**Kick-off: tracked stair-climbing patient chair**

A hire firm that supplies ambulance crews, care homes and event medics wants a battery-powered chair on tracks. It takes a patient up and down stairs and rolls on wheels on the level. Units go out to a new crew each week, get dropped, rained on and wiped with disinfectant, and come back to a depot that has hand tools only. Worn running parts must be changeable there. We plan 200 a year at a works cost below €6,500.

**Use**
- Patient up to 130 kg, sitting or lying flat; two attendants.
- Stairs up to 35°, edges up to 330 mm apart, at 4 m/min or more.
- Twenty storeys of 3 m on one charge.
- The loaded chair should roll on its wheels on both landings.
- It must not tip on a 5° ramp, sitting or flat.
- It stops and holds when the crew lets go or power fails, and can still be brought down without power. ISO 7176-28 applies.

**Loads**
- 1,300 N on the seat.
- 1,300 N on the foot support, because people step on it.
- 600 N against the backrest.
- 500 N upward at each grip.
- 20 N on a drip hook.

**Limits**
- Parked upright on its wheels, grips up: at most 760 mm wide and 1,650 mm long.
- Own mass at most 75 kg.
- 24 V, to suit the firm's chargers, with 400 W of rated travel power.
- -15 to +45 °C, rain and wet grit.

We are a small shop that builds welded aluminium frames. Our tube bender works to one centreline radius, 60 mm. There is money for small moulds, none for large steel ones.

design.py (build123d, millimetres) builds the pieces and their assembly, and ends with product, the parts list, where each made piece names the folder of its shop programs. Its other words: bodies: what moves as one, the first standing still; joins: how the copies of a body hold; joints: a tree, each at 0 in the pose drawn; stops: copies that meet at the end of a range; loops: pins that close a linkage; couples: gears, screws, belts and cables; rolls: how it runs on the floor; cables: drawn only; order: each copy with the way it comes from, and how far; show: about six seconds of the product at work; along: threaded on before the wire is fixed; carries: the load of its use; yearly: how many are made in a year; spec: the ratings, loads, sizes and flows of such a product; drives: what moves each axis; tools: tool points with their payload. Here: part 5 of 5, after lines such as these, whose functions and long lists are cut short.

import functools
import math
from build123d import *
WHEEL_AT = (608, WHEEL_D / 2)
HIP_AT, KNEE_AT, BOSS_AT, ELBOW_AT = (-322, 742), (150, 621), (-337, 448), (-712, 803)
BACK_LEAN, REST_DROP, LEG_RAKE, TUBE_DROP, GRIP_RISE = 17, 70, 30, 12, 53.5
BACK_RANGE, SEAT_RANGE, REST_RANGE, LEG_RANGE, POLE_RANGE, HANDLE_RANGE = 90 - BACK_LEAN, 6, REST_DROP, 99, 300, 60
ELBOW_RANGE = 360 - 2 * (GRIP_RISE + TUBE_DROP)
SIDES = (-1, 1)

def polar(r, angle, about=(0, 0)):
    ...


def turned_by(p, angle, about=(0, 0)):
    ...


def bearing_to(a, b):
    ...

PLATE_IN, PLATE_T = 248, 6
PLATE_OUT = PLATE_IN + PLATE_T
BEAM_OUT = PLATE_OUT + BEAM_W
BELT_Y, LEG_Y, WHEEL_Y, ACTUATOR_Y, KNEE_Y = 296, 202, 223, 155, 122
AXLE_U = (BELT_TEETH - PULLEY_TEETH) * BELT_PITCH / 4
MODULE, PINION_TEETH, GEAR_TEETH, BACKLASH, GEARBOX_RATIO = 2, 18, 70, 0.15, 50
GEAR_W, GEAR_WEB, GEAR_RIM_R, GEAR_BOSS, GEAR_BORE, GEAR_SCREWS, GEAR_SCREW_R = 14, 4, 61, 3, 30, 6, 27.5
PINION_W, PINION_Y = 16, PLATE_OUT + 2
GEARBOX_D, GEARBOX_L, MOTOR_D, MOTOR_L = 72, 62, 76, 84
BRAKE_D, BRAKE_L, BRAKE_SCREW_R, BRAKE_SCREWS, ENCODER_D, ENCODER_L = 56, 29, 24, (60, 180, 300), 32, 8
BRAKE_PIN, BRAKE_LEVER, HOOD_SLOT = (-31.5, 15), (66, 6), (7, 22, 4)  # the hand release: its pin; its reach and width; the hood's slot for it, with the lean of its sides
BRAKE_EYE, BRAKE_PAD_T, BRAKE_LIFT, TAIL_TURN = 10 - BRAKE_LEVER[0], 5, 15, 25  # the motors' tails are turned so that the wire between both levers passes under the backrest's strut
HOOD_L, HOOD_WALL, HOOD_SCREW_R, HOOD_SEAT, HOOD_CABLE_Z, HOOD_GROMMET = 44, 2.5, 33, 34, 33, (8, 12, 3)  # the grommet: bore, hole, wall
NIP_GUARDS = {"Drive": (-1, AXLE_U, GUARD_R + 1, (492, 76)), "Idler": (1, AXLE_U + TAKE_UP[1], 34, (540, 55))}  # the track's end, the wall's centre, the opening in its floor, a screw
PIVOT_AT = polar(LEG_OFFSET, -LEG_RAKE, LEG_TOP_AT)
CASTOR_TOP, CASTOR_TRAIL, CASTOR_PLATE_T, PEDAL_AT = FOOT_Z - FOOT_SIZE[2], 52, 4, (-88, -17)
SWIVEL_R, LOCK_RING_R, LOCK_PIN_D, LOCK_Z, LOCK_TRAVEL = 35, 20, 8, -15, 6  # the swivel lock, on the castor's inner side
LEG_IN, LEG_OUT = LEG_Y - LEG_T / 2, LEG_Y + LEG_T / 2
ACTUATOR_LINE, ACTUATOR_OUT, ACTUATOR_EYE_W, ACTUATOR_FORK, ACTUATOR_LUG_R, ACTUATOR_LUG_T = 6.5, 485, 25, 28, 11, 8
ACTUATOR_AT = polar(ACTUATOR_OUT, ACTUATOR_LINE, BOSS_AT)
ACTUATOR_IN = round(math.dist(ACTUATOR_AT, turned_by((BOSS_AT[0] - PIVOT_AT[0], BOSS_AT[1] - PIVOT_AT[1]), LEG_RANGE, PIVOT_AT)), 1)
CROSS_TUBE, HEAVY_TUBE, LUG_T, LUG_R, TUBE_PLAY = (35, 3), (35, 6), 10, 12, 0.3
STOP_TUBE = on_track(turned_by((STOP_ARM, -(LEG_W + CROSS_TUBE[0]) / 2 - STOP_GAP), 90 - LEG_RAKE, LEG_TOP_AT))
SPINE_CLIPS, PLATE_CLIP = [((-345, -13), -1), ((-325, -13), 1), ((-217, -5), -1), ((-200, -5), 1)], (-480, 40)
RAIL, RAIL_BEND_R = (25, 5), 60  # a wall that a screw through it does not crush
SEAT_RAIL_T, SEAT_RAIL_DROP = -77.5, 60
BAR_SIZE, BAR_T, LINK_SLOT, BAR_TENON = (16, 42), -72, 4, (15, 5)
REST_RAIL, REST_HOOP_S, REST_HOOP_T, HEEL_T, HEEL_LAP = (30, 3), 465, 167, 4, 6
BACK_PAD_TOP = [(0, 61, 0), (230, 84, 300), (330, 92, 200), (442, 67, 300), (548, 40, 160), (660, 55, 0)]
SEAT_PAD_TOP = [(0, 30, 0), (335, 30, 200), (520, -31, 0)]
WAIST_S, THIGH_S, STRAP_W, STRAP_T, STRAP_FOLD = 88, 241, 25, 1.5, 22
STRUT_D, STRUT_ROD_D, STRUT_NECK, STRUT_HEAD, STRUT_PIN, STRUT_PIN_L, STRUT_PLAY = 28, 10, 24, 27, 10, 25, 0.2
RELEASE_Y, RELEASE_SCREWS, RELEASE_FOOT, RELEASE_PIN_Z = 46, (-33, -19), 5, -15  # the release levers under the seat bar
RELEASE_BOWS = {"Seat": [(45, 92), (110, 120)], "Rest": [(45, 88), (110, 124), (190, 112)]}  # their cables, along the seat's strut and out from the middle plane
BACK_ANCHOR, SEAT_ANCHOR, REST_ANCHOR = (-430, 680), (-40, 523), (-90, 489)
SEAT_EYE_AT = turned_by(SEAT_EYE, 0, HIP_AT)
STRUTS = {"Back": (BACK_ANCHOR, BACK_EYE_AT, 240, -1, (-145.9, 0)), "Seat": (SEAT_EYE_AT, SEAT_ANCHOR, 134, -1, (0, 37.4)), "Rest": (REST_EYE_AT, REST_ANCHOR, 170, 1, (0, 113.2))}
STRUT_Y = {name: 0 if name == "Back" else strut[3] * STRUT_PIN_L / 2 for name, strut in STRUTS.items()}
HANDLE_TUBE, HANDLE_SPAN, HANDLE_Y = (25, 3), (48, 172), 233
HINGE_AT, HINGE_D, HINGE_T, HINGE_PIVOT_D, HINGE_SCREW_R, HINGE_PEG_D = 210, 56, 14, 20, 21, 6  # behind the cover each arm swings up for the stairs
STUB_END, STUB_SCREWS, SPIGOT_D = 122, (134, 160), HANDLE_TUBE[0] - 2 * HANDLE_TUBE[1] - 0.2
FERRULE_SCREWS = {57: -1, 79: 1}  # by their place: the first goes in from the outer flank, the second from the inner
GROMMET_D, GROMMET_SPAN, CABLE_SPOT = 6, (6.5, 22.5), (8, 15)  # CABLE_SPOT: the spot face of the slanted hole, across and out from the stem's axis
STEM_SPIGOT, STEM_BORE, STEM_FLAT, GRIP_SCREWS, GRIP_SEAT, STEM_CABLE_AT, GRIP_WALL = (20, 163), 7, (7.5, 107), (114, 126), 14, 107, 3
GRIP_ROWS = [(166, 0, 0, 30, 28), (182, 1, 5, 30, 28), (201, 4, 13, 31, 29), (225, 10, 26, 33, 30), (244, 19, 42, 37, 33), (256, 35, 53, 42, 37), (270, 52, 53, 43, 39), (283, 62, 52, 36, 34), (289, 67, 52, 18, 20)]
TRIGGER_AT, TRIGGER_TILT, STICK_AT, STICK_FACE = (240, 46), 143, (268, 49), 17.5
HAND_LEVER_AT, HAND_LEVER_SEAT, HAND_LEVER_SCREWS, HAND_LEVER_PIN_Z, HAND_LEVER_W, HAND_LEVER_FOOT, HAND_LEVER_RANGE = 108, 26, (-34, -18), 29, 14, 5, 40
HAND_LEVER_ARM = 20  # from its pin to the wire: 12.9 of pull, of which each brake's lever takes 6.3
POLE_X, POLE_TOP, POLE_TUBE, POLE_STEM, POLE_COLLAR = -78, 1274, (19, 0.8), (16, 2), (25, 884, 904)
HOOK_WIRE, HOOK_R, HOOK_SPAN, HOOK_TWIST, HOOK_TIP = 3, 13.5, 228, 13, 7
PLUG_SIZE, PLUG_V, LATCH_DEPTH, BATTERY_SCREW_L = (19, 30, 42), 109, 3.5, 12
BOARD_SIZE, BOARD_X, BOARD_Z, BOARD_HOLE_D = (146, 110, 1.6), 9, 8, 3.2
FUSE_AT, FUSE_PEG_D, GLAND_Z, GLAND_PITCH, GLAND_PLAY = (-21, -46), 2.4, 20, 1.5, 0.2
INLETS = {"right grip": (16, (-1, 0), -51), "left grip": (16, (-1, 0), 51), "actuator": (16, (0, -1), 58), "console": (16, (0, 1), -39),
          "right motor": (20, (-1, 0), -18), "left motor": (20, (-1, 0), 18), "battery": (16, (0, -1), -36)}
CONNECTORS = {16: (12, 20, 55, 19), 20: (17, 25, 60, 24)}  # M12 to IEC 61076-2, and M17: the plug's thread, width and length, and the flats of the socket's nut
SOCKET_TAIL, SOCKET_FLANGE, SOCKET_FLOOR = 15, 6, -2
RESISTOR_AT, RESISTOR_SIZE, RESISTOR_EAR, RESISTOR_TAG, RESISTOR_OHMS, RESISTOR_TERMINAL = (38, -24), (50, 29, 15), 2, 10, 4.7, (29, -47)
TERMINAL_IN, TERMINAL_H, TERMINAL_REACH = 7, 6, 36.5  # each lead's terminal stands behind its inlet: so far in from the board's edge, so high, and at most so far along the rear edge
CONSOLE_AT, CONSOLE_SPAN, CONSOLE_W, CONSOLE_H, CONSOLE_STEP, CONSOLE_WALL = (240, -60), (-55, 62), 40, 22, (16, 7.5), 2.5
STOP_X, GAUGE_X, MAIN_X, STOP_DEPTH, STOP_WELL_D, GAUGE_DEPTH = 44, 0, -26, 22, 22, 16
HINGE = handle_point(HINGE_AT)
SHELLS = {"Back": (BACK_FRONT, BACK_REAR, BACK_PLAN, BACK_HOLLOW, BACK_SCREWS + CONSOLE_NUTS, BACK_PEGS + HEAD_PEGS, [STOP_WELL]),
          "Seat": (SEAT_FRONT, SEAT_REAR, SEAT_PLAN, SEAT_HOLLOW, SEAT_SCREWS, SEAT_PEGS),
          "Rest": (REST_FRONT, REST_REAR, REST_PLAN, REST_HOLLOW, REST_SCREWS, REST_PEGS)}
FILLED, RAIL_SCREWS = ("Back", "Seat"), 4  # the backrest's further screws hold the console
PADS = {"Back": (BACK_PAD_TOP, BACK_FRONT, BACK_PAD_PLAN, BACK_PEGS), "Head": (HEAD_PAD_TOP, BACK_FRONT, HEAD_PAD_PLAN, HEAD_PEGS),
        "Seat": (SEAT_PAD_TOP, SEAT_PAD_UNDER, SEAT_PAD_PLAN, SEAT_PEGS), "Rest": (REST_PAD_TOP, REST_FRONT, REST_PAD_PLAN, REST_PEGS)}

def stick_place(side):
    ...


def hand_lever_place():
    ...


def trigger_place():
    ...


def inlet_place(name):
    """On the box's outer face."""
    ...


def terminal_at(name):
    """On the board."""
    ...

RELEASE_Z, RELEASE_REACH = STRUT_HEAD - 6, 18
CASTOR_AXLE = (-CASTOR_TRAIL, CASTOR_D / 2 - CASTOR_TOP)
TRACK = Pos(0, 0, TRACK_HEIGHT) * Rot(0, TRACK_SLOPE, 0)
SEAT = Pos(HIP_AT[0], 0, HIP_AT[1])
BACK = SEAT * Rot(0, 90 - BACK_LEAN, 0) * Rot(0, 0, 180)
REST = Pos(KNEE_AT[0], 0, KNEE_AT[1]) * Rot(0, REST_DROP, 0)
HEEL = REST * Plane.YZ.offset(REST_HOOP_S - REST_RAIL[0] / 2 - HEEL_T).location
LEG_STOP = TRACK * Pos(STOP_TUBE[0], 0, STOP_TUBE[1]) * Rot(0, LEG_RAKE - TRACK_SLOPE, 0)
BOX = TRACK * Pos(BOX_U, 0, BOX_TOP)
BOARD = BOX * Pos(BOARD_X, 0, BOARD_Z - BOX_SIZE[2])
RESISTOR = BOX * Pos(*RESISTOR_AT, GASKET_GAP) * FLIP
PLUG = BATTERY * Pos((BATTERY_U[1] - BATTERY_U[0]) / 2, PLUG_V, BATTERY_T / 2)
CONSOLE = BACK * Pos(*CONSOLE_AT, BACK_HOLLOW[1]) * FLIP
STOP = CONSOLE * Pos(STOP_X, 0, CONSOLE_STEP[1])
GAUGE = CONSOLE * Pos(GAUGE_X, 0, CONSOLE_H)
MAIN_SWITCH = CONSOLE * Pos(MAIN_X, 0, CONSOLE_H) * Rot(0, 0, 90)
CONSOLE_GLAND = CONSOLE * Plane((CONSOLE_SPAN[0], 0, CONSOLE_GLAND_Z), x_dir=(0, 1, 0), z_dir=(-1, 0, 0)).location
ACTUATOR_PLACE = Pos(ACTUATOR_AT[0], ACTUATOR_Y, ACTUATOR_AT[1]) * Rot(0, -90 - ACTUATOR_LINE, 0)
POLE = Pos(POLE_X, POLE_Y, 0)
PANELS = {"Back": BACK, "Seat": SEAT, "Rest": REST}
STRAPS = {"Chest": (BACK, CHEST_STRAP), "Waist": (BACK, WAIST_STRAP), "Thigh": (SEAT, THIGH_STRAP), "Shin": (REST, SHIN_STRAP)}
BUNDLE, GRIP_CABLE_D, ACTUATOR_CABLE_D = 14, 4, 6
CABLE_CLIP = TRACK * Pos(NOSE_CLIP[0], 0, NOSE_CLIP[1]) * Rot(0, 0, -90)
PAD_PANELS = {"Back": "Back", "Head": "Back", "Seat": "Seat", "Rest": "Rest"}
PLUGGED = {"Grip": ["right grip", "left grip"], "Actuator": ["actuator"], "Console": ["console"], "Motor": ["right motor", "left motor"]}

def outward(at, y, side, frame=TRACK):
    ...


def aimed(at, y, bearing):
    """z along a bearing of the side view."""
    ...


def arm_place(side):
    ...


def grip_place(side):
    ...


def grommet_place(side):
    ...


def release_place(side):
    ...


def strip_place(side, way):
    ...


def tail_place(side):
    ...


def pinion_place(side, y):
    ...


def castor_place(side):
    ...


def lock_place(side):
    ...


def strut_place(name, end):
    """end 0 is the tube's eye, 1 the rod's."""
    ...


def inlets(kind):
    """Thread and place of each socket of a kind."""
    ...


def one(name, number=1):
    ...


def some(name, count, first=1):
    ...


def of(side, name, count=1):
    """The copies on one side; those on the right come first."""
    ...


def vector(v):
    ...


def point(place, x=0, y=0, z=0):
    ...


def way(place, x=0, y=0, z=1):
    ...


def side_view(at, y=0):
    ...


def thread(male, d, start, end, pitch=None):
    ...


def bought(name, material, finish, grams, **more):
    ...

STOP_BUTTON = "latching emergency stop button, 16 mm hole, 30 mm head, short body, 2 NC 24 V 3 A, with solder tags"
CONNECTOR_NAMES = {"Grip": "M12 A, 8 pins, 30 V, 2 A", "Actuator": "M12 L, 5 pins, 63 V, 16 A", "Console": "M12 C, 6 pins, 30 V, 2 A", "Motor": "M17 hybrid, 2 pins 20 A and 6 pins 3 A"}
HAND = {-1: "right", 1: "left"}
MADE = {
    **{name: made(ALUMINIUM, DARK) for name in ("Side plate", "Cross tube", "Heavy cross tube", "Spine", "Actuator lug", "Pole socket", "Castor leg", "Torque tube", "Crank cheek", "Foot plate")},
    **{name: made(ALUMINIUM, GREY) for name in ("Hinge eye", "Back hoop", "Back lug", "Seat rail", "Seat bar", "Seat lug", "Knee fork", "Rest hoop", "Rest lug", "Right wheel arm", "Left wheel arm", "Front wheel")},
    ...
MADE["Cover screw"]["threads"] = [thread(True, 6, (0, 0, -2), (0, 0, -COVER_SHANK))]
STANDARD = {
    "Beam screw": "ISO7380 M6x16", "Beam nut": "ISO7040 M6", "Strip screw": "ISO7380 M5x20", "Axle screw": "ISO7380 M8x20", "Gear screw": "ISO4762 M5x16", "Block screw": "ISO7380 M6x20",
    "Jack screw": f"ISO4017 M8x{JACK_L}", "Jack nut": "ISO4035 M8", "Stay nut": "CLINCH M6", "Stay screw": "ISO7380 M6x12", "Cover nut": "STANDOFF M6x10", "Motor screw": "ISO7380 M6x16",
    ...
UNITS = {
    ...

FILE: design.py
    "Battery plug": bought("keyed battery plug 2 poles 40 A, latching", "PA6", "#a6a7aa plastic", 45),
    "Stop button body": bought(STOP_BUTTON, "pa6", "black plastic", 10, threads=[thread(True, 16, (0, 0, -9.5), (0, 0, -0.5), 1)]),
    "Stop button head": bought(STOP_BUTTON, "pa6", "red plastic", 6),
    "Stop button nut": bought(STOP_BUTTON, "pa6", "grey plastic", 1.5, threads=[thread(False, 16, (0, 0, 0), (0, 0, 4), 1)]),
    **{f"{size} gland nut": bought(f"lock nut for cable gland M{d} x 1.5", "PA6", "grey plastic", d / 10, threads=[thread(False, d, (0, 0, 0), (0, 0, 5), GLAND_PITCH)]) for size, d in (("Small", 12), ("Large", 16))},
    "Spine clip": bought(f"P-clip {BUNDLE} mm, band 12 wide, nylon, M5", "PA6", "black plastic", 2),
    "Nose clip": bought(f"P-clip {ACTUATOR_CABLE_D} mm, band 12 wide, nylon, M5", "PA6", "black plastic", 1),
    **{name: bought(f"P-clip {GRIP_CABLE_D} mm, band 12 wide, nylon, M5", "PA6", "black plastic", 1) for name in ("Plate clip", "Arm clip")},
}
for kind, name in CONNECTOR_NAMES.items():
    tail = INLETS[PLUGGED[kind][0]][0]
    mate, across_plug = CONNECTORS[tail][:2]
    UNITS |= {f"{kind} socket": bought(f"circular connector {name}, panel, front mount, with leads", "brass", "nickel", across_plug,
                                       threads=[thread(True, tail, (0, 0, 0), (0, 0, -SOCKET_TAIL), GLAND_PITCH), thread(False, mate, (0, 0, SOCKET_FLANGE), (0, 0, SOCKET_FLOOR), 1)]),
              f"{kind} socket nut": bought(f"lock nut M{tail} x 1.5 for a panel socket", "brass", "nickel", 3, threads=[thread(False, tail, (0, 0, 0), (0, 0, 3), GLAND_PITCH)]),
              f"{kind} plug": bought(f"circular cable plug {name}, straight", "PA6", "black plastic", 2 * mate, threads=[thread(True, mate, (0, 0, 0), (0, 0, SOCKET_FLANGE - SOCKET_FLOOR), 1)])}


def studs_of(pad):
    counts = [len(sizes[3]) for sizes in PADS.values()]
    k = list(PADS).index(pad)
    return some("Pad stud", counts[k], 1 + sum(counts[:k]))


def strap_fittings(name):
    k = list(STRAPS).index(name)
    return [one("Buckle", k + 1), *some("Long strap keeper" if STRAPS[name][0] is BACK else "Strap keeper", 2, 2 * (k % 2) + 1)]


BODIES = {
    "frame": some("Side plate", 2),
    "legs": [*some("Castor leg", 2), one("Torque tube"), one("Crank cheek"), *some("Foot plate", 2), *some("Leg bush", 2), one("Tie shaft"), one("Eye spacer"), *some("Leg boss", 2),
             *some("Boss screw", 2), *some("Castor plate", 2), *some("Castor bolt", 8)],
    "actuator": [one("Actuator body")],
    "actuator rod": [one("Actuator rod"), one("Eye bush")],
    "backrest": [one("Back hoop"), one("Back lug"), *some("Hinge eye", 2), *some("Hip bush", 2), one("Strut pin", 2), one("Strut nut", 2), one("Back shell"), one("Back foam"), one("Back pad"), one("Head pad"), *some("Back shell nut", 6), *some("Back shell screw", 4),
                 *(one(name) for name in ("Console", "Stop button body", "Stop button nut", "Battery gauge", "Main switch", "Small gland", "Small gland nut")), *some("Console screw", 2),
                 one("Chest strap"), one("Waist strap"), *strap_fittings("Chest"), *strap_fittings("Waist"), *studs_of("Back"), *studs_of("Head")],
    "seat": [one("Seat bar"), one("Seat lug"), *some("Seat rail", 2), *some("Hinge eye", 2, 3), *some("Hip bush", 2, 3), one("Strut pin", 3), one("Strut nut", 3), one("Seat shell"), one("Seat foam"), one("Seat pad"), *some("Seat shell nut", 4),
             *some("Seat shell screw", 4), one("Thigh strap"), *strap_fittings("Thigh"), *studs_of("Seat"), *some("Knee link", 2), *some("Link screw", 2), *some("Knee bush", 2), *some("Release base", 2), *some("Release screw", 4)],
    "leg rest": [one("Rest hoop"), one("Rest bar"), one("Heel plate"), one("Rest lug"), *some("Knee fork", 2), *some("Knee pin", 2), one("Strut pin", 5), one("Strut nut", 5), one("Rest shell"), one("Rest pad"), *some("Rest shell nut", 4), *some("Rest shell screw", 4),
                 one("Shin strap"), *strap_fittings("Shin"), *studs_of("Rest")],
    **{f"{name.lower()} strut {part}": [one(f"{name} strut {part}")] for name in STRUTS for part in ("tube", "rod")},
    "pole": [one("Pole tube"), one("Pole collar"), one("Pole cap"), one("Pole hook"), one("Hook screw"), one("Thumb screw", 2)],
    "stop button": [one("Stop button head")],
}

FRAME_TUBES = [one("Cross tube"), one("Stop tube"), one("Heavy cross tube"), one("Cross tube", 2)]

JOINS = [
    *([plate, tube, "weld"] for plate in some("Side plate", 2) for tube in FRAME_TUBES),
    *([one("Spine"), tube, "weld"] for tube in FRAME_TUBES[:3]),
    [one("Actuator lug"), one("Heavy cross tube"), "weld"], [one("Pole socket"), one("Side plate", 2), "weld"], [one("Crank cheek"), one("Torque tube"), "weld"],
    [one("Back lug"), one("Back hoop"), "weld"], [one("Seat lug"), one("Seat bar"), "weld"], [one("Rest lug"), one("Rest bar"), "weld"],
    [one("Rest bar"), one("Rest hoop"), "weld"], [one("Heel plate"), one("Rest hoop"), "weld"],
    *([bush, eye, "press"] for bush, eye in zip(some("Hip bush", 4), some("Hinge eye", 4))),
    *([nut, one(f"{panel} shell"), "crimp"] for panel in SHELLS for nut in some(f"{panel} shell nut", len(SHELLS[panel][4]))),
    *([one(f"{pad} pad"), stud, "overmould"] for pad in PADS for stud in studs_of(pad)),
    *([stud, one(f"{panel} shell"), "snap"] for pad, panel in PAD_PANELS.items() for stud in studs_of(pad)),
    *([one(f"{name} strap"), keeper, "sew"] for name in STRAPS for keeper in strap_fittings(name)[1:]),  # to the standing part; the tails slide in them
    [one("Eye bush"), one("Actuator rod"), "press"], [one("Pole plug"), one("Pole stem"), "solder"], [one("Pole collar"), one("Pole tube"), "weld"], [one("Pole cap"), one("Pole tube"), "weld"],
    [one("Tray nut"), one("Battery tray"), "press"], [one("Main switch"), one("Console"), "snap"], [one("Battery gauge"), one("Console"), "snap"],
    [one("Battery plug"), one("Battery"), "press"],  # it slides in and latches, and its button frees it
    # These inserts and the guards' are knurled, and are melted in with a hot tip
    *([insert, one("Controller box"), "press"] for insert in some("Insert", 4)),
]


def hinge(name, on, moves, at, axis=(0, -1, 0), **more):
    return {"name": name, "type": "hinge", "on": on, "moves": moves, "at": at, "axis": list(axis), **more}


def slide(name, on, moves, place, travel, **more):
    return {"name": name, "type": "slide", "on": on, "moves": moves, "at": point(place), "axis": way(place), "range": list(travel), **more}


def strut_halves(name):
    return [one(f"{name} strut tube"), one(f"{name} strut rod")]


JOINTS = [
    hinge("legs", "frame", "legs", side_view(PIVOT_AT), range=[0, LEG_RANGE]),
    hinge("actuator swing", "frame", "actuator", side_view(ACTUATOR_AT, ACTUATOR_Y)),
    slide("actuator stroke", "actuator", "actuator rod", aimed(BOSS_AT, ACTUATOR_Y, 180 + ACTUATOR_LINE), (round(ACTUATOR_IN - ACTUATOR_OUT, 1), 0), holds_by=[one("Actuator body"), one("Actuator rod")]),
    hinge("backrest", "frame", "backrest", side_view(HIP_AT), range=[0, BACK_RANGE], holds_by=strut_halves("Back")),
    hinge("seat tilt", "frame", "seat", side_view(HIP_AT), range=[0, SEAT_RANGE], holds_by=strut_halves("Seat")),
    hinge("leg rest", "seat", "leg rest", side_view(KNEE_AT), range=[0, REST_RANGE], after={"seat tilt": 0}, holds_by=strut_halves("Rest")),
    slide("pole", "frame", "pole", POLE * Pos(0, 0, POLE_COLLAR[1]), (0, POLE_RANGE), holds_by=[one("Thumb screw", 2), one("Pole stem")]),
    slide("stop button", "backrest", "stop button", STOP, (-4, 0), holds_by=[one("Stop button body"), one("Stop button head")]),
]
LOOPS = [{"between": ["actuator rod", "legs"], "at": side_view(BOSS_AT, ACTUATOR_Y), "axis": [0, 1, 0]}]
STOPS = [{"joint": "legs", "at": 0, "between": [one("Castor leg"), one("Stop screw")]}]  # folded, the actuator's end switch stops them
STOPS += [{"joint": "pole", "at": 0, "between": [one("Pole cap"), one("Pole plug")]}, {"joint": "pole", "at": POLE_RANGE, "between": [one("Pole collar"), one("Pole plug")]}]
STOPS += [{"joint": joint, "at": at, "between": strut_halves(name)} for joint, name, end in (("backrest", "Back", BACK_RANGE), ("seat tilt", "Seat", SEAT_RANGE), ("leg rest", "Rest", REST_RANGE)) for at in (0, end)]
COUPLES = []

# 200 W at 1800 rpm is 1.06 N m; the gearbox passes 60 % of it and the spur stage 96 %. The bridges limit the current to 1.4 times the rated one.
TRACK_RATIO = GEARBOX_RATIO * GEAR_TEETH / PINION_TEETH
# The actuator's 8000 N act on an arm of 83 mm standing, 115 at most and 59 folded: 475 N m at the least. 130 kg ask up to 4200 N of it.
DRIVES = [{"joint": "legs", "by": [one("Actuator body"), one("Actuator rod")], "rated": 470, "peak": 470, "speed": 2, "brake": True}]

ANCHORED_END = {"Back": 0, "Seat": 1, "Rest": 1}
for (name, fixed_end), panel in zip(ANCHORED_END.items(), ("backrest", "seat", "leg rest")):
    halves, strut = [f"{name.lower()} strut {part}" for part in ("tube", "rod")], STRUTS[name]
    JOINTS += [hinge(f"{name.lower()} strut swing", "frame", halves[fixed_end], side_view(strut[fixed_end], STRUT_Y[name])),
               slide(f"{name.lower()} strut stroke", halves[fixed_end], halves[1 - fixed_end], strut_place(name, fixed_end), strut[4], holds_by=strut_halves(name))]
    LOOPS += [{"between": [halves[1 - fixed_end], panel], "at": side_view(strut[1 - fixed_end], STRUT_Y[name]), "axis": [0, 1, 0]}]

for side, hand in HAND.items():
    n = 1 + (side > 0)
    outer_rings, inner_rings, pulleys = of(side, "Pulley bearing outer ring", 4), of(side, "Pulley bearing inner ring", 4), [one("Drive pulley", n), one("Idler pulley", n)]
    grip, plates = one(f"{hand.title()} grip"), [one("Fixed serrated plate", n), one("Moving serrated plate", n)]
    halves = [one("Handle hinge base", n), one("Handle hinge arm", n)]
    BODIES |= {
        f"{hand} drive pulley": [pulleys[0], one("Gear", n), *of(side, "Gear screw", GEAR_SCREWS), *outer_rings[:2]],
        f"{hand} idler": [pulleys[1], *outer_rings[2:]],
        f"{hand} pinion": [one(name, n) for name in ("Gearbox output", "Pinion", "Key", "Pinion circlip")],
        f"{hand} rotor": [one("Motor rotor", n), one("Brake disc", n)],
        f"{hand} wheel": [one("Front wheel", n), one("Tyre", n), *of(side, "Wheel bearing outer ring", 2)],
        f"{hand} castor": [one("Castor fork", n)],
        f"{hand} castor wheel": [one("Castor wheel", n), one("Castor tread", n)],
        f"{hand} pedal": [one("Castor pedal", n)],
        f"{hand} castor lock": [one("Castor lock", n)],
        f"{hand} release": [one("Release paddle", n)],
        f"{hand} brake lever": [one("Brake lever", n)],
        f"{hand} arm": [halves[1], plates[0], *(one(name, n) for name in ("Handle tube", "Handle ferrule", "Lower knuckle", "Elbow knob", "Arm clip")), *of(side, "Stub screw", 2), *of(side, "Ferrule screw", 2)],
        f"{hand} grip": [grip, plates[1], *(one(name, n) for name in ("Upper knuckle", "Stem collar", "Grip stem", "Stem screw", "Thumb stick", "Trigger", "Stem grommet")), *of(side, "Grip screw", 2)],
    }
    JOINS += [
        *([ring, pulleys[k // 2], "press"] for k, ring in enumerate(outer_rings)),
        *([ring, one("Front wheel", n), "press"] for ring in of(side, "Wheel bearing outer ring", 2)),
        *([nut, one("Track beam", n), "press"] for nut in of(side, "Stay nut", 6)),
        *([nut, one("Track beam", n), "crimp"] for nut in of(side, "Strip nut", 8)),
        *([nut, stay, "press"] for nut, stay in zip(of(side, "Cover nut", 2), of(side, "Axle stay", 2))),
        *([spacer, nut, "press"] for spacer, nut in zip(of(side, "Cover spacer", 2), of(side, "Cover nut", 2))),
        *([insert, one("Gear guard", n), "press"] for insert in of(side, "Guard insert", 2)),
        *([insert, one(f"{list(NIP_GUARDS)[k // 2]} nip guard", n), "press"] for k, insert in enumerate(of(side, "Nip guard insert", 4))),
        [one("Tyre", n), one("Front wheel", n), "press"],  # stretched warm over the rim, with its bead in the groove
        [one("Encoder", n), one("Brake body", n), "glue"], [one("Hood grommet", n), one("Brake hood", n), "snap"],
        [one("Castor leg", n), one("Torque tube"), "weld"], [one("Castor leg", n), one("Foot plate", n), "weld"], [one("Leg bush", n), one("Castor leg", n), "press"],
        [one("Hinge eye", n), one("Back hoop"), "weld"], [one("Hinge eye", n + 2), one("Seat rail", n), "weld"], [one("Seat rail", n), one("Seat bar"), "weld"],
        [one("Knee fork", n), one("Rest hoop"), "weld"], [one("Knee bush", n), one("Knee link", n), "press"],
        [one("Stem collar", n), one("Upper knuckle", n), "press"], [one("Thumb stick", n), grip, "snap"], [one("Trigger", n), grip, "snap"], [one("Stem grommet", n), one("Grip stem", n), "glue"],
    ]
    JOINTS += [
        hinge(f"{hand} track", "frame", f"{hand} drive pulley", point(outward((-AXLE_U, 0), BELT_Y, side)), (0, 1, 0)),
        hinge(f"{hand} idler", "frame", f"{hand} idler", point(outward((AXLE_U, 0), BELT_Y, side)), (0, 1, 0)),
        hinge(f"{hand} pinion", "frame", f"{hand} pinion", point(pinion_place(side, PINION_Y)), (0, 1, 0)),
        hinge(f"{hand} rotor", "frame", f"{hand} rotor", point(tail_place(side)), (0, 1, 0)),
        hinge(f"{hand} wheel", "frame", f"{hand} wheel", side_view(WHEEL_AT, side * WHEEL_Y), (0, 1, 0)),
        hinge(f"{hand} castor", "legs", f"{hand} castor", point(castor_place(side)), (0, 0, 1)),
        hinge(f"{hand} castor wheel", f"{hand} castor", f"{hand} castor wheel", point(castor_place(side), CASTOR_AXLE[0], 0, CASTOR_AXLE[1]), (0, 1, 0)),
        hinge(f"{hand} pedal", f"{hand} castor", f"{hand} pedal", point(castor_place(side), PEDAL_AT[0], 0, PEDAL_AT[1]), range=[0, 15], holds_by=[one("Castor pedal", n), one("Castor fork", n)]),
        hinge(f"{hand} release", "seat", f"{hand} release", point(release_place(side), z=RELEASE_PIN_Z), (side, 0, 0), range=[0, 20], holds_by=[one("Release paddle", n), one("Release base", n)]),
        slide(f"{hand} castor lock", "legs", f"{hand} castor lock", lock_place(side), (-LOCK_TRAVEL, 0), holds_by=[one("Castor lock", n), one("Castor plate", n)]),
        hinge(f"{hand} brake lever", "frame", f"{hand} brake lever", point(tail_place(side), BRAKE_PIN[0], 0, BRAKE_PIN[1]), way(tail_place(side), 0, 1, 0), range=[0, BRAKE_LIFT], holds_by=[one("Brake lever", n), one("Brake body", n)]),
        hinge(f"{hand} handle", "frame", f"{hand} arm", point(outward(HINGE, HANDLE_Y, side)), (0, 1, 0), range=[0, HANDLE_RANGE], holds_by=halves),
        hinge(f"{hand} elbow", f"{hand} arm", f"{hand} grip", side_view(ELBOW_AT, side * HANDLE_Y), range=[0, ELBOW_RANGE], holds_by=plates),
    ]
    COUPLES += [
        {"follows": f"{hand} idler", "drive": f"{hand} track", "between": pulleys[::-1], "belt": one("Track belt", n)},
        {"follows": f"{hand} pinion", "drive": f"{hand} track", "ratio": -GEAR_TEETH / PINION_TEETH, "between": [one("Pinion", n), one("Gear", n)]},
        {"follows": f"{hand} rotor", "drive": f"{hand} pinion", "ratio": GEARBOX_RATIO, "between": [one("Motor rotor", n), one("Gearbox output", n)], "unit": True},
    ]
    DRIVES += [{"joint": f"{hand} track", "by": [one("Motor case", n), one("Motor rotor", n)], "rated": 120, "peak": 170, "speed": round(1800 * 6 / TRACK_RATIO), "brake": True}]

BODIES["left grip"] += [one("Hand lever base"), *some("Hand lever insert", 2), *some("Hand lever screw", 2)]
BODIES["hand lever"] = [one("Hand lever")]
JOINS += [[insert, one("Left grip"), "press"] for insert in some("Hand lever insert", 2)]
HAND_LEVER_PIN = grip_place(1) * hand_lever_place() * Pos(0, 0, HAND_LEVER_PIN_Z)
JOINTS += [hinge("hand lever", "left grip", "hand lever", point(HAND_LEVER_PIN), way(HAND_LEVER_PIN, -1, 0, 0), range=[0, HAND_LEVER_RANGE], holds_by=[one("Hand lever"), one("Hand lever base")])]


# ---------------------------------------------------------------- order of assembly
def put(copies, source=None, travel=40, **more):
    step = {"put": [copies] if isinstance(copies, str) else copies, **more}
    return step | {"from": vector(source), "travel": travel} if source else step


def group(name, *steps):
    return {"group": name, "steps": list(steps)}


def sideways(side):
    return (0, side, 0)


def scaled(direction, length):
    return vector(c * length for c in direction)


ABOVE, BELOW = (0, 0, 1), (0, 0, -1)
OVER_TRACK, UNDER_TRACK, DOWN_TRACK, UP_TRACK = way(TRACK), way(TRACK, z=-1), way(TRACK, 1, 0, 0), way(TRACK, -1, 0, 0)


def castor_steps(side):
    n = 1 + (side > 0)
    bolts = of(side, "Castor bolt", 4)
    return [put([one(f"Castor {part}", n) for part in ("plate", "lock", "fork", "pedal", "wheel", "tread")], BELOW, 20),
            *(put(bolts[k::2], path=[[0, 0, -13], [0, 40 * flank, 0]]) for k, flank in enumerate(SIDES))]


def drive_steps(side):
    n, out, inside = 1 + (side > 0), sideways(side), sideways(-side)
    name = f"{HAND[side]} drive"
    return [group(name, put([one(part, n) for part in ("Gearbox", "Gearbox output", "Motor case", "Motor rotor")]), put([one(f"Brake {part}", n) for part in ("body", "lever", "disc")], inside, 45),
                  put(of(side, "Brake screw", 3), inside, 40), put(one("Encoder", n), inside, 15),
                  group(f"{HAND[side]} hood", put(one("Brake hood", n)), put(one("Hood grommet", n), way(tail_place(side), 1, 0, 0), 8)), put(f"@{HAND[side]} hood", inside, 50), put(of(side, "Hood screw", 2), inside, 55),
                  put(one("Key", n), way(pinion_place(side, 0), 1, 0, 0), 10)),
            put(f"@{name}", inside, 30), put(of(side, "Motor screw", 4), out, 20), put(one("Pinion", n), out, 25), put(one("Pinion circlip", n), out, 10),
            group(f"{HAND[side]} guard", put(one("Gear guard", n)), put(of(side, "Guard insert", 2), inside, 10)), put(f"@{HAND[side]} guard", out, 75),
            *(put(screw, inside, 14) for screw in of(side, "Guard screw", 2))]


def handle_steps(side):
    n, hand, inside, arm, grip = 1 + (side > 0), HAND[side], sideways(-side), arm_place(side), grip_place(side)
    return [group(f"{hand} arm", put(one("Handle tube", n)), put(one("Lower knuckle", n), way(arm, z=-1), 60), put(one("Handle ferrule", n), way(arm), 130),
                  *(put(screw, sideways(-side * flank), 20) for screw, flank in zip(of(side, "Ferrule screw", 2), FERRULE_SCREWS.values())),
                  put([one(f"Handle hinge {half}", n) for half in ("base", "arm")], way(arm), 55), put(one("Arm clip", n), inside, 15), put(of(side, "Stub screw", 2), inside, 25),
                  put([one(f"{half} serrated plate", n) for half in ("Fixed", "Moving")], inside, 20)),
            put(f"@{hand} arm", inside, 40), put(of(side, "Handle screw", 4), sideways(side), 20),
            group(f"{hand} grip", put(one("Upper knuckle", n)), put(one("Stem collar", n), way(grip), 40), put(one("Grip stem", n), way(grip), 25), put(one("Stem screw", n), inside, 25),
                  put(one("Stem grommet", n), way(grommet_place(side)), 20),
                  put(one(f"{hand.title()} grip"), way(grip), 75), put(of(side, "Grip screw", 2), inside, 22), put(one("Thumb stick", n), inside, 20), put(one("Trigger", n), way(grip * trigger_place()), 18)),
            put(f"@{hand} grip", inside, 40), put(one("Elbow knob", n), inside, 30)]


def wheel_steps(side):
    n, hand, out, inside = 1 + (side > 0), HAND[side], sideways(side), sideways(-side)
    inner, outer, spacers = of(side, "Wheel bearing inner ring", 2), of(side, "Wheel bearing outer ring", 2), of(side, "Wheel spacer", 2)
    return [put(one(f"{hand.title()} wheel arm"), out, 20), put(of(side, "Arm screw", 2), inside, 20),
            group(f"{hand} wheel", put(one("Front wheel", n)), put(one("Tyre", n), out, 50), put([inner[0], outer[0]], inside, 15), put(spacers[0], out, 25), put([inner[1], outer[1]], out, 15), put(spacers[1], out, 15)),
            put(f"@{hand} wheel", inside, 50), put(one("Wheel screw", n), inside, 65)]


def beam_steps(side):
    n, hand, out, inside, nuts = 1 + (side > 0), HAND[side], sideways(side), sideways(-side), of(side, "Stay nut", 6)
    return [group(f"{hand} beam", put(one("Track beam", n)), *(put(nuts[3 * k:3 * k + 3], path=[scaled(inside, 15), scaled(end, 100)]) for k, end in enumerate((UP_TRACK, DOWN_TRACK))),
                  *(put(of(side, "Strip nut", 8)[4 * k:4 * k + 4], way(strip_place(side, face)), 15) for k, face in enumerate(SIDES))),
            put(f"@{hand} beam", out, 20), *(put(screw, inside, 20) for screw in of(side, "Beam screw", 8)), put(of(side, "Beam nut", 8), out, 70),
            *(put(part, source, 22) for axle in zip(*(of(side, name, 2) for name in ("Pulley axle", "Axle washer", "Axle screw"))) for part, source in zip(axle, (out, inside, inside))),
            group(f"{hand} tensioner", put(one("Jack screw", n)), put(one("Jack nut", n), DOWN_TRACK, 70), put(one("Tension block", n), DOWN_TRACK, 65)),
            put(f"@{hand} tensioner", out, 25), *(put(screw, inside, 22) for screw in of(side, "Block screw", 2)),
            *(step for k, name in enumerate(NIP_GUARDS) for step in (
                group(f"{hand} {name.lower()} nip guard", put(one(f"{name} nip guard", n)), put(of(side, "Nip guard insert", 4)[2 * k:2 * k + 2], inside, 10)), put(f"@{hand} {name.lower()} nip guard", out, 75))),
            *(put(screw, inside, 14) for screw in of(side, "Nip guard screw", 4)), put(one("Tensioner hatch", n), inside, 10), put(of(side, "Hatch screw", 2), inside, 12)]


def track_steps(side):
    n, hand, out, inside = 1 + (side > 0), HAND[side], sideways(side), sideways(-side)
    inner, outer, strips, screws = of(side, "Pulley bearing inner ring", 4), of(side, "Pulley bearing outer ring", 4), of(side, "Slide strip", 2), of(side, "Strip screw", 8)
    steps = [put(part, way(strip_place(side, face)), 25) for k, face in enumerate(SIDES) for part in (strips[k], of(side, "Strip sleeve", 8)[4 * k:4 * k + 4], screws[4 * k:4 * k + 4])]
    for k, pulley in enumerate(("Drive pulley", "Idler pulley")):
        gearing = [put(one("Gear", n), inside, 15), put(of(side, "Gear screw", GEAR_SCREWS), inside, 30)] if k == 0 else []
        steps += [group(f"{hand} {pulley.lower()}", put(one(pulley, n)), put([inner[2 * k], outer[2 * k]], inside, 20), put([inner[2 * k + 1], outer[2 * k + 1]], out, 20), *gearing),
                  put(f"@{hand} {pulley.lower()}", out, 70)]
    steps += [put(of(side, "Axle circlip", 2), out, 15), put(one("Track belt", n), in_place="wound")]
    for stay, nut, spacer in zip(*(of(side, name, 2) for name in ("Axle stay", "Cover nut", "Cover spacer"))):
        steps += [group(stay.lower(), put(stay), put(nut, inside, 10), put(spacer, out, 8)), put(f"@{stay.lower()}", out, 12)]
    steps += [*(put(washer, end, 12) for washer, end in zip(of(side, "Axle end washer", 2), (UP_TRACK, DOWN_TRACK))), put(of(side, "Axle end screw", 2), out, 15)]
    return [*steps, put(of(side, "Stay stop", 2), out, 12), put(of(side, "Stay screw", 6), out, 15)]


def upholstery_steps(panel, pads, straps):
    front, rear, count = way(PANELS[panel]), way(PANELS[panel], z=-1), len(SHELLS[panel][4])
    return [group(f"{panel.lower()} shell", put(one(f"{panel} shell")), put(some(f"{panel} shell nut", count), rear, 15),
                  *([put(one(f"{panel} foam"), in_place="poured")] if panel in FILLED else []),
                  *(step for pad in pads for step in (group(f"{pad.lower()} pad", put(studs_of(pad)), put(one(f"{pad} pad"), front, 15)), put(f"@{pad.lower()} pad", front, 15)))),
            put(f"@{panel.lower()} shell", front, 40),
            *(step for name in straps for step in (put(strap_fittings(name), front, 15), put(one(f"{name} strap"), in_place="threaded"))),
            put(some(f"{panel} shell screw", RAIL_SCREWS), rear, 48)]


def strut_pin_steps(name, end):
    k, side = 1 + end + 2 * list(STRUTS).index(name), STRUTS[name][3]
    under_seat = [scaled(BELOW, 40), scaled(sideways(side), BEAM_OUT)] * ((name, end) == ("Seat", 0))
    return [put(one("Strut pin", k), path=[scaled(sideways(side), STRUT_PIN_L + 13), *under_seat]), put(one("Strut nut", k), sideways(-side), 15)]


def strut_steps(name, end):
    """An eye comes from the side, a clevis along the strut."""
    return [put(strut_halves(name), sideways(STRUTS[name][3]) if STRUT_Y[name] else way(strut_place(name, end)), 25), *strut_pin_steps(name, end)]


def socket_steps(kind):
    return [step for k, (_, place) in enumerate(inlets(kind), 1) for step in (put(one(f"{kind} socket", k), way(place), 17), put(one(f"{kind} socket nut", k), way(place, z=-1), 14))]


ORDER = [
    put(one("Side plate")), put(FRAME_TUBES, sideways(1), 15), put(one("Spine"), sideways(1), 270), put(one("Actuator lug"), sideways(1), 110),
    put(one("Side plate", 2), sideways(1), 15), put(one("Pole socket"), sideways(-1), 15),
    group("legs", put(one("Torque tube")), put(one("Crank cheek"), sideways(1), 65), *(step for side, n in zip(SIDES, (1, 2)) for step in (put(one("Castor leg", n), sideways(side), 15), put(one("Foot plate", n), BELOW, 15),
                                                                                                 put(one("Leg bush", n), sideways(side), 25), put(one("Leg spacer", n), sideways(side), 15)))),
    put("@legs", UNDER_TRACK, 120), put(one("Leg shaft"), sideways(-1), 2 * PLATE_OUT + 5),
    *(step for side in SIDES for step in beam_steps(side)),
    group("tray", put(one("Battery tray")), put(one("Tray nut"), DOWN_TRACK, 8)), put("@tray", sideways(1), 15),
    *(put(one(name, k), sideways(1), 12) for k in range(1, 5) for name in ("Tray washer", "Tray screw")),
    group("actuator", put([one("Actuator body"), one("Actuator rod")]), put(one("Eye bush"), sideways(1), 25)),
    put("@actuator", path=[scaled(way(ACTUATOR_PLACE, 1, 0, 0), 42), scaled(way(ACTUATOR_PLACE), -ACTUATOR_OUT - 30)]),
    put(one("Actuator pin"), sideways(1), 45), put(one("Actuator nut"), sideways(-1), 15),
    put(one("Eye spacer"), BELOW, 40), put(one("Tie shaft"), sideways(-1), 2 * LEG_OUT + 5), put(some("Stop screw", 2), way(LEG_STOP, 1, 0, 0), 42), put(some("Stop nut", 2), way(LEG_STOP, 1, 0, 0), 12),
    *(step for side, n in zip(SIDES, (1, 2)) for step in (put(one("Leg boss", n), sideways(side), 10), put(one("Boss screw", n), sideways(side), 22), *castor_steps(side))),
    group("controller", put(one("Controller box")), put(some("Insert", 4), OVER_TRACK, 10), *(step for kind in PLUGGED for step in socket_steps(kind)),
          put(one("Large gland"), sideways(-1), 12), put(one("Large gland nut"), sideways(1), 7),
          put(one("Controller board"), OVER_TRACK, 45), put(some("Board screw", 4), OVER_TRACK, 45), put(one("Lid gasket"), OVER_TRACK, 10),
          group("lid", put(one("Controller lid")), put(one("Braking resistor"), UNDER_TRACK, 10), put(some("Resistor screw", 2), UNDER_TRACK, 20)),
          put("@lid", OVER_TRACK, 20), put(some("Box screw", 4), OVER_TRACK, 15)),
    put("@controller", UNDER_TRACK, 60), put(some("Lid screw", 2), UNDER_TRACK, 15), put(one("Nose clip"), OVER_TRACK, 15), put(one("Nose clip screw"), OVER_TRACK, 15),
    *(put(one(name, k), sideways(side), 15) for k, (_, side) in enumerate(SPINE_CLIPS, 1) for name in ("Spine clip", "Spine clip screw")),
    *(put(one(name, n), sideways(-side), 15) for side, n in zip(SIDES, (1, 2)) for name in ("Plate clip", "Plate clip screw")),
    *(step for side in SIDES for step in (*drive_steps(side), *handle_steps(side), *wheel_steps(side))),
    put(some("Hand lever insert", 2), sideways(1), 10), put([one("Hand lever base"), one("Hand lever")], sideways(1), 15), put(some("Hand lever screw", 2), sideways(1), 15),
    *(put(one(f"{kind} plug", k), way(place), 12) for kind in PLUGGED for k, (_, place) in enumerate(inlets(kind), 1)),
    *(step for name, end in ANCHORED_END.items() for step in strut_steps(name, end)),
    group("seat", put(one("Seat bar")), put(some("Seat rail", 2), (-1, 0, 0), 15), put(one("Seat lug"), (-1, 0, 0), 15), put(some("Hinge eye", 2, 3), way(SEAT * Rot(0, SEAT_RAIL_DROP, 0), -1, 0, 0), 15),
          *(step for side, n in zip(SIDES, (1, 2)) for step in (put(one("Hip bush", n + 2), sideways(side), 25), group(f"{HAND[side]} link", put(one("Knee link", n)), put(one("Knee bush", n), sideways(side), 20)),
                                                                put(f"@{HAND[side]} link", sideways(side), 15), put(one("Link screw", n), sideways(side), 40),
                                                                put([one("Release base", n), one("Release paddle", n)], BELOW, 15), put(of(side, "Release screw", 2), BELOW, 15))),
          *upholstery_steps("Seat", ["Seat"], ["Thigh"])),
    put("@seat", ABOVE, 100),
    group("backrest", put(one("Back hoop")), put(some("Hinge eye", 2), way(BACK, -1, 0, 0), 15), put(one("Back lug"), way(BACK, -1, 0, 0), 25),
          *(step for side, n in zip(SIDES, (1, 2)) for step in (put(one("Hip bush", n), sideways(side), 25), put(one("Hip spacer", n), sideways(side), 15))),
          *upholstery_steps("Back", ["Back", "Head"], ["Chest", "Waist"]),
          group("console", put(one("Console")), put(one("Small gland"), way(CONSOLE_GLAND), 12), put(one("Small gland nut"), way(CONSOLE_GLAND, z=-1), 7),
                put([one("Stop button body"), one("Stop button head")], way(STOP), 25), put(one("Stop button nut"), way(STOP, z=-1), 22), put([one("Battery gauge"), one("Main switch")], way(CONSOLE), 20)),
          put("@console", way(CONSOLE), 25), put(some("Console screw", 2), way(CONSOLE), 25)),
    put("@backrest", way(BACK, 1, 0, 0), 80), put(one("Hip shaft"), sideways(-1), 2 * PLATE_OUT + 5),
    *(put(one(name, n), sideways(side), 28) for side, n in zip(SIDES, (1, 2)) for name in ("Hip washer", "Hip screw")),
    group("leg rest", put(one("Rest hoop")), put(one("Rest bar"), way(REST, -1, 0, 0), 110), put(one("Rest lug"), way(REST, -1, 0, 0), 25), put(one("Heel plate"), way(REST, -1, 0, 0), 15),
          put(some("Knee fork", 2), way(REST, -1, 0, 0), 30),
          *upholstery_steps("Rest", ["Rest"], ["Shin"])),
    put("@leg rest", (1, 0, 0), 60), *(put(one("Knee pin", n), sideways(side), 36) for side, n in zip(SIDES, (1, 2))),
    *(step for name, end in ANCHORED_END.items() for step in strut_pin_steps(name, 1 - end)),
    *(step for side in SIDES for step in track_steps(side)),
    *(step for side in SIDES for step in (put(of(side, name, count), sideways(side), 15) for name, count in (("Side cover", 1), ("Cover washer", 2), ("Cover screw", 2)))),
    group("pole", put(one("Pole stem")), put(one("Pole collar"), ABOVE, 320), put(one("Pole plug"), ABOVE, 30), put(one("Pole tube"), ABOVE, 370), put(one("Pole cap"), ABOVE, 15),
          put(one("Pole hook"), ABOVE, 40), put(one("Hook screw"), sideways(1), 10), put(one("Thumb screw", 2), sideways(1), 12)),
    put("@pole", ABOVE, 60), put(one("Thumb screw"), sideways(-1), 12),
    put(one("Battery"), OVER_TRACK, 80), put(one("Battery screw"), UP_TRACK, 12), put(one("Battery plug"), DOWN_TRACK, 14),
]


# ---------------------------------------------------------------- cables
def cable(d, *stops):
    """Stops are (body, point) or (body, point, direction); without a direction the cable runs smoothly from neighbour to neighbour."""
    points = [Vector(stop[1]) for stop in stops]
    heading = lambda k: sum(((b - a).normalized() for a, b in zip(points[max(k - 1, 0):], points[max(k, 1):k + 2])), Vector())
    return {"d": d, "finish": "black rubber", "through": [[stop[0], vector(stop[1]), vector((Vector(stop[2]) if len(stop) > 2 else heading(k)).normalized())] for k, stop in enumerate(stops)]}


def along_track(u, y, v, *heading):
    return ("frame", point(TRACK, u, y, v), *([way(TRACK, *heading)] if heading else []))


def from_board(name, end):
    """From its terminal to its inlet. Inside the box the cores fan out."""
    inlet = BOX * inlet_place(name)
    return [("frame", point(BOARD, *terminal_at(name), BOARD_SIZE[2] + TERMINAL_H), way(inlet)), *(("frame", point(inlet, z=z), way(inlet)) for z in end)]


def from_plug(name):
    inlet = BOX * inlet_place(name)
    return ("frame", point(inlet, z=SOCKET_FLOOR + CONNECTORS[INLETS[name][0]][2]), way(inlet))


def along_spine(side, out, up):
    """Through both clips on one side and over the tube between them, so far from the middle of their loops."""
    near, far = [(u, v + BUNDLE / 2 + 8) for (u, v), flank in SPINE_CLIPS[::-1] if flank == side]
    return [along_track(u, side * (LUG_T / 2 + BUNDLE / 2 + 1.2 + out), v + up, -1, 0, 0) for u, v in (near, (STOP_TUBE[0] - 10, near[1] + 2), far)]


def motor_cable(side):
    tail = tail_place(side)
    return cable(8, from_plug(f"{HAND[side]} motor"), along_track(-151, side * 17, -41, -0.6, 0, 1), *along_spine(side, 0, -2.8), along_track(-392, side * 45, -2),
                 *(("frame", point(tail, x, 0, HOOD_CABLE_Z), way(tail, -1, 0, 0)) for x in (MOTOR_D / 2 + 2, ENCODER_D / 2 + 4)))


def grip_cable(side):
    """In a loop past the hinge, along the inside of the arm, round the back of the elbow knob's hub, and up the stem."""
    body, y = f"{HAND[side]} grip", lambda inboard: side * (HANDLE_Y - inboard)
    arm = lambda along, above, inboard: (f"{HAND[side]} arm", side_view(turned_by((along, above), -TUBE_DROP, ELBOW_AT), y(inboard)))
    stem = lambda along, above, inboard: (body, side_view(turned_by((along, above), GRIP_RISE, ELBOW_AT), y(inboard)))
    return cable(GRIP_CABLE_D, from_plug(f"{HAND[side]} grip"), along_track(-140, side * 44, -30, -0.4, 0, 1), *along_spine(side, 2.9, 3.2), along_track(-405, side * 70, 14), along_track(-425, side * 205, 34),
                 along_track(PLATE_CLIP[0], side * (PLATE_IN - GRIP_CABLE_D / 2 - 1.2), PLATE_CLIP[1] + GRIP_CABLE_D / 2 + 8, -1, 0, 0),
                 along_track(-535, side * 226, 50), along_track(-580, side * 208, 34), arm(175, 14, 21), *(arm(STUB_SCREWS[0] + a, GRIP_CABLE_D / 2 + 8, HANDLE_TUBE[0] / 2 + GRIP_CABLE_D / 2 + 1.2) for a in (7, -7)),
                 arm(95, 4, 20), arm(50, -6, 20.5), arm(0, -13, 20.5), arm(*polar(13, 180 + (GRIP_RISE + TUBE_DROP) / 2), 20.5), stem(0, 13, 20.5), stem(50, 5, 21), stem(STEM_CABLE_AT - 30, 0, 22.5),
                 *((body, point(grommet_place(side), z=z), way(grommet_place(side), z=-1)) for z in GROMMET_SPAN[::-1]), stem(STEM_CABLE_AT + 8, 0, 0), stem(140, 0, 0), *(stem(a, -b, 0) for a, b, *_ in GRIP_ROWS[1:6]), stem(STICK_AT[0] - 3, 3 - STICK_AT[1], 1.2))


def bowden_cable(name, side):
    """From a release lever, down along the seat's strut, to the head of its own; it bows outward, which gives the slack for the seat's tilt."""
    lever, head, strut = release_place(side), strut_place(name, 1), aimed(SEAT_EYE_AT, 0, bearing_to(SEAT_EYE_AT, SEAT_ANCHOR))
    beside = [point(strut, 0, side * y, along) for along, y in RELEASE_BOWS[name]]
    return cable(4, ("seat", point(lever, -side * BAR_SIZE[0] / 2, 0, -RELEASE_FOOT), (-1, 0, 0)), ("seat", beside[0]), *(("frame", at) for at in beside[1:]),
                 (f"{name.lower()} strut rod", point(head, 0, RELEASE_REACH, RELEASE_Z), sideways(-side)))


def brake_cables():
    """The housing runs from the hand lever down the stem, outward along the elbow's axis, round the arm and across the hinge's axis to the left brake's lever. Its wire runs on to the right one, so that both are lifted with one force."""
    lever, wire_z = grip_place(1) * hand_lever_place(), HAND_LEVER_PIN_Z - HAND_LEVER_ARM
    right, left = [(f"{hand} brake lever", point(tail_place(side), BRAKE_EYE, 0, BRAKE_PIN[1] - BRAKE_PAD_T / 2), sideways(-1)) for side, hand in HAND.items()]
    arm = lambda along, above, outboard: ("left arm", side_view(turned_by((along, above), -TUBE_DROP, ELBOW_AT), HANDLE_Y + outboard))
    housing = [("left grip", point(lever, 0, HAND_LEVER_W, wire_z), way(lever, 0, 1, 0)), ("left grip", point(grip_place(1), 0, 18, 30), way(grip_place(1), z=-1)), (*arm(0, 0, 42), sideways(1)),
               arm(28, 0, 62), arm(85, -2, 30), arm(128, -14, 12), arm(160, -22, -16), arm(HINGE_AT - 16, -2, -33), along_track(-576, 200, 2), along_track(-545, 170, -50), left]
    return [cable(4, *housing), cable(1.5, ("hand lever", point(lever, 0, 4, wire_z), way(lever, 0, 1, 0)), *housing, right)]

# Rails: the battery gives 25.2 V, 40 A through its plug and the 30 A fuse. The main switch feeds the 5 V, 1 A converter, the gauge and both contacts of the stop button.
# One contact feeds the coil of the 40 A relay, and precharges the 24 V, 30 A drive rail behind it through 100 ohm. The other feeds the triggers, whose making contacts are
# the only supply of the two brakes and of the gate drivers' 12 V, 0.5 A converter: with both let go the brakes close and the bridges open, whatever the controller does.
# The controller closes the relay only with both triggers let go and the rail precharged, and refuses to start if the rail is full at once, as with a welded relay.
# It drops the relay if the triggers' breaking contacts disagree with the brakes' supply; a watchdog resets it if it hangs.
# Track motors (10.5 A rated, 15 A peak): a bridge of four 60 V, 100 A N-channel transistors on two half-bridge drivers, with a shunt, by the motor cable, 2 x 2.5 + 6 x 0.25 mm2.
# Brakes (24 V, 0.42 A): a low-side switch and an output each; encoders (5 V): two inputs each; both by the motor cable.
# Braking resistor (4.7 ohm, 50 W): the relay's resting contact lays it across the drive rail when the stop button is struck or the battery is gone, by two 1 mm2 leads.
# Leg actuator (24 V, 4 A; its end switches are inside it): the third bridge; its potentiometer (5 V): an analogue input; both by the actuator cable, 2 x 1 + 3 x 0.25 mm2.
# Thumb sticks (5 V): analogue inputs, two for the right and one for the left, pulled out of range if a core breaks; triggers (24 V, 0.9 A): one input each; both by the grip cable, 7 x 0.14 mm2.
# Main switch, stop button (24 V, 1.1 A) and gauge with its status line: the console cable, 6 x 0.34 mm2. The tilt sensor is on the board. Battery cable: 2 x 4 mm2.
CABLES = [
    *(cable(4, *from_board(name, [-SOCKET_TAIL])) for names in PLUGGED.values() for name in names),
    *(make(side) for make in (motor_cable, grip_cable) for side in SIDES),
    cable(9, *from_board("battery", (-8, 25)), along_track(-25, -138, -52), along_track(-78, -150, 0), along_track(-116, -160, 72), ("frame", point(PLUG, PLUG_SIZE[0] / 2, -10, -PLUG_SIZE[1] / 2), sideways(-1))),
    cable(ACTUATOR_CABLE_D, from_plug("actuator"), along_track(97, -160, -35, 0.3, 0, 1), along_track(112, -130, -8, 0.2, 1, 0),
          *(("frame", point(CABLE_CLIP, y, ACTUATOR_CABLE_D / 2 + 8, ACTUATOR_CABLE_D / 2 + 1.2), sideways(1)) for y in (7, -7)), along_track(124, 42, 26), along_track(96, 50, 84),
          ("actuator", point(ACTUATOR_PLACE, 0, -72, 40), sideways(1))),
    bowden_cable("Seat", -1), bowden_cable("Rest", 1),
    *brake_cables(),
    *(cable(2.5, ("frame", point(RESISTOR, side * (RESISTOR_SIZE[0] / 2 + RESISTOR_TAG), 0, RESISTOR_SIZE[2] / 2), way(RESISTOR, 0, 1, 0)),
            ("frame", point(BOARD, RESISTOR_TERMINAL[0] + side * 2, RESISTOR_TERMINAL[1], BOARD_SIZE[2] + TERMINAL_H), way(BOARD, z=-1))) for side in SIDES),
    cable(5, from_plug("console"), along_track(-22, 147, -50, -1, 0, 0.8), along_track(-80, 112, -22), along_track(-155, 48, 10), *along_spine(1, -2.6, 3.2), along_track(-400, 34, 24), along_track(-446, 54, 56),
          *(("backrest", point(BACK, s, CONSOLE_AT[1], t)) for s, t in ((14, -26), (WAIST_S - 20, 0))), *(("backrest", point(CONSOLE_GLAND, z=z), way(CONSOLE_GLAND, z=-1)) for z in (21, -8)),
          ("backrest", point(MAIN_SWITCH, 0, 2.4, -16), way(CONSOLE, 1, 0, 0))),
    *(cable(1.8, ("backrest", point(MAIN_SWITCH, side * 3.9, 0, -17), way(CONSOLE, 0.5, side, 0)), *(("backrest", point(CONSOLE, x, side * y, z)) for x, y, z in ((GAUGE_X, 11, 2.5), (STOP_X - 17, 4, 2.5), (STOP_X - 9.3, 2, -6))),
            ("backrest", point(STOP, -3.5, side * 2, 2 - STOP_DEPTH), way(STOP, 1, 0, -1))) for side in SIDES),
    *(cable(1.8, ("backrest", point(MAIN_SWITCH, side * 2, -2.4, -16), way(CONSOLE, 1, 0, 0)), ("backrest", point(GAUGE, -8, side * 2, 1.5 - GAUGE_DEPTH), way(CONSOLE, 1, 0, 0))) for side in SIDES),
    *(cable(2.5, *((f"{hand} grip", point(grip_place(side) * place, z=z)) for place, z in ((trigger_place(), -13), (trigger_place(), -17), (stick_place(side), -14.2)))) for side, hand in HAND.items()),
]

# Use, with two attendants: the chair backs up to the stairs; its castors are set trailing and locked, also before the backrest is laid flat, and its arms are swung up.
# The actuator's potentiometer gives the legs' angle, and its end switches end the fold; a current limit short of that is a jam, and bars the tracks. The tracks run only while a trigger is held.
# The legs fold forward, so they do not carry the change between wheels and tracks. At the stair foot the fold pauses at 30 degrees, and the attendants tip the chair back onto the steps:
# with 130 kg it passes its balance at 15 of about 35 degrees, and they hold up to 600 N m, 325 N a grip, until the belts touch.
# On the top landing the loaded chair stays on its tracks, and drives on them. There the legs are opened or folded only with the chair empty, at 200 N a grip; the patient is moved while it lies on its tracks.
# Without power, the stop button is struck and the hand lever squeezed: the chair sinks down the flight against the braking resistor at about 3 m/min. A hexagon key winds the legs out.
product = {
    "name": "Tracked stair-climbing patient chair",
    "yearly": 200,
    "pieces": {**{name: {"folder": name.lower().replace(" ", "_"), **piece} for name, piece in MADE.items()}, **{name: {"bought": size} for name, size in STANDARD.items()}, **UNITS},
    "bodies": BODIES,
    "joins": JOINS,
    "joints": JOINTS,
    "loops": LOOPS,
    "stops": STOPS,
    "couples": COUPLES,
    "drives": DRIVES,
    "tools": [{"on": one("Seat shell"), "at": point(SEAT, 170, 0, SEAT_PAD_TOP[0][1]), "payload_kg": 130}],
    "carries": [{"on": [one("Seat pad")], "newtons": 1300}],
    "rolls": {"along": [1, 0, 0], "wheels": [[f"{hand} {joint}", *of(side, tyre)] for side, hand in HAND.items() for joint, tyre in (("wheel", "Tyre"), ("castor wheel", "Castor tread"))]},
    "cables": CABLES,
    "order": ORDER,
    "show": [
        {"move": {"roll": 400, "pole": POLE_RANGE / 2, "right castor lock": -LOCK_TRAVEL, "left castor lock": -LOCK_TRAVEL}, "seconds": 1.5},
        {"move": {"backrest": BACK_RANGE, "seat tilt": 0, "leg rest": REST_RANGE, "right elbow": 45, "left elbow": 45}, "seconds": 1.5},
        {"move": {"backrest": 0, "seat tilt": 0, "leg rest": 0, "right elbow": 0, "left elbow": 0, "pole": 0}, "seconds": 1.5},
        {"move": {"seat tilt": SEAT_RANGE, "leg rest": 0, "right handle": HANDLE_RANGE, "left handle": HANDLE_RANGE, "right elbow": 120, "left elbow": 120}, "seconds": 1.2},
        {"move": {"legs": LEG_RANGE}, "seconds": 1.5},
        {"move": {"right track": 180, "left track": 180}, "seconds": 2, "steady": True},
    ],
    "spec": {"grams": 58000, "volts": 24, "watts": 400,
             "loads": [{"on": one("Back pad"), "newtons": 600, "way": way(BACK, z=-1), "at": point(BACK, BACK_PAD_TOP[2][0], 0, BACK_PAD_TOP[2][1])},
                       {"on": one("Heel plate"), "newtons": 1300, "way": list(BELOW), "at": point(HEEL, 0, (RAIL_BEND_R + REST_HOOP_T) / 2 + 15)},
                       {"on": one("Pole hook"), "newtons": 20, "way": list(BELOW), "at": point(POLE, HOOK_SPAN / 2 - HOOK_R, 0, POLE_TOP - 2 * HOOK_R)},
                       *({"on": one(f"{hand.title()} grip"), "newtons": 500, "way": list(ABOVE), "at": point(grip_place(side), GRIP_ROWS[3][1], 0, GRIP_ROWS[3][0])} for side, hand in HAND.items())]},
}
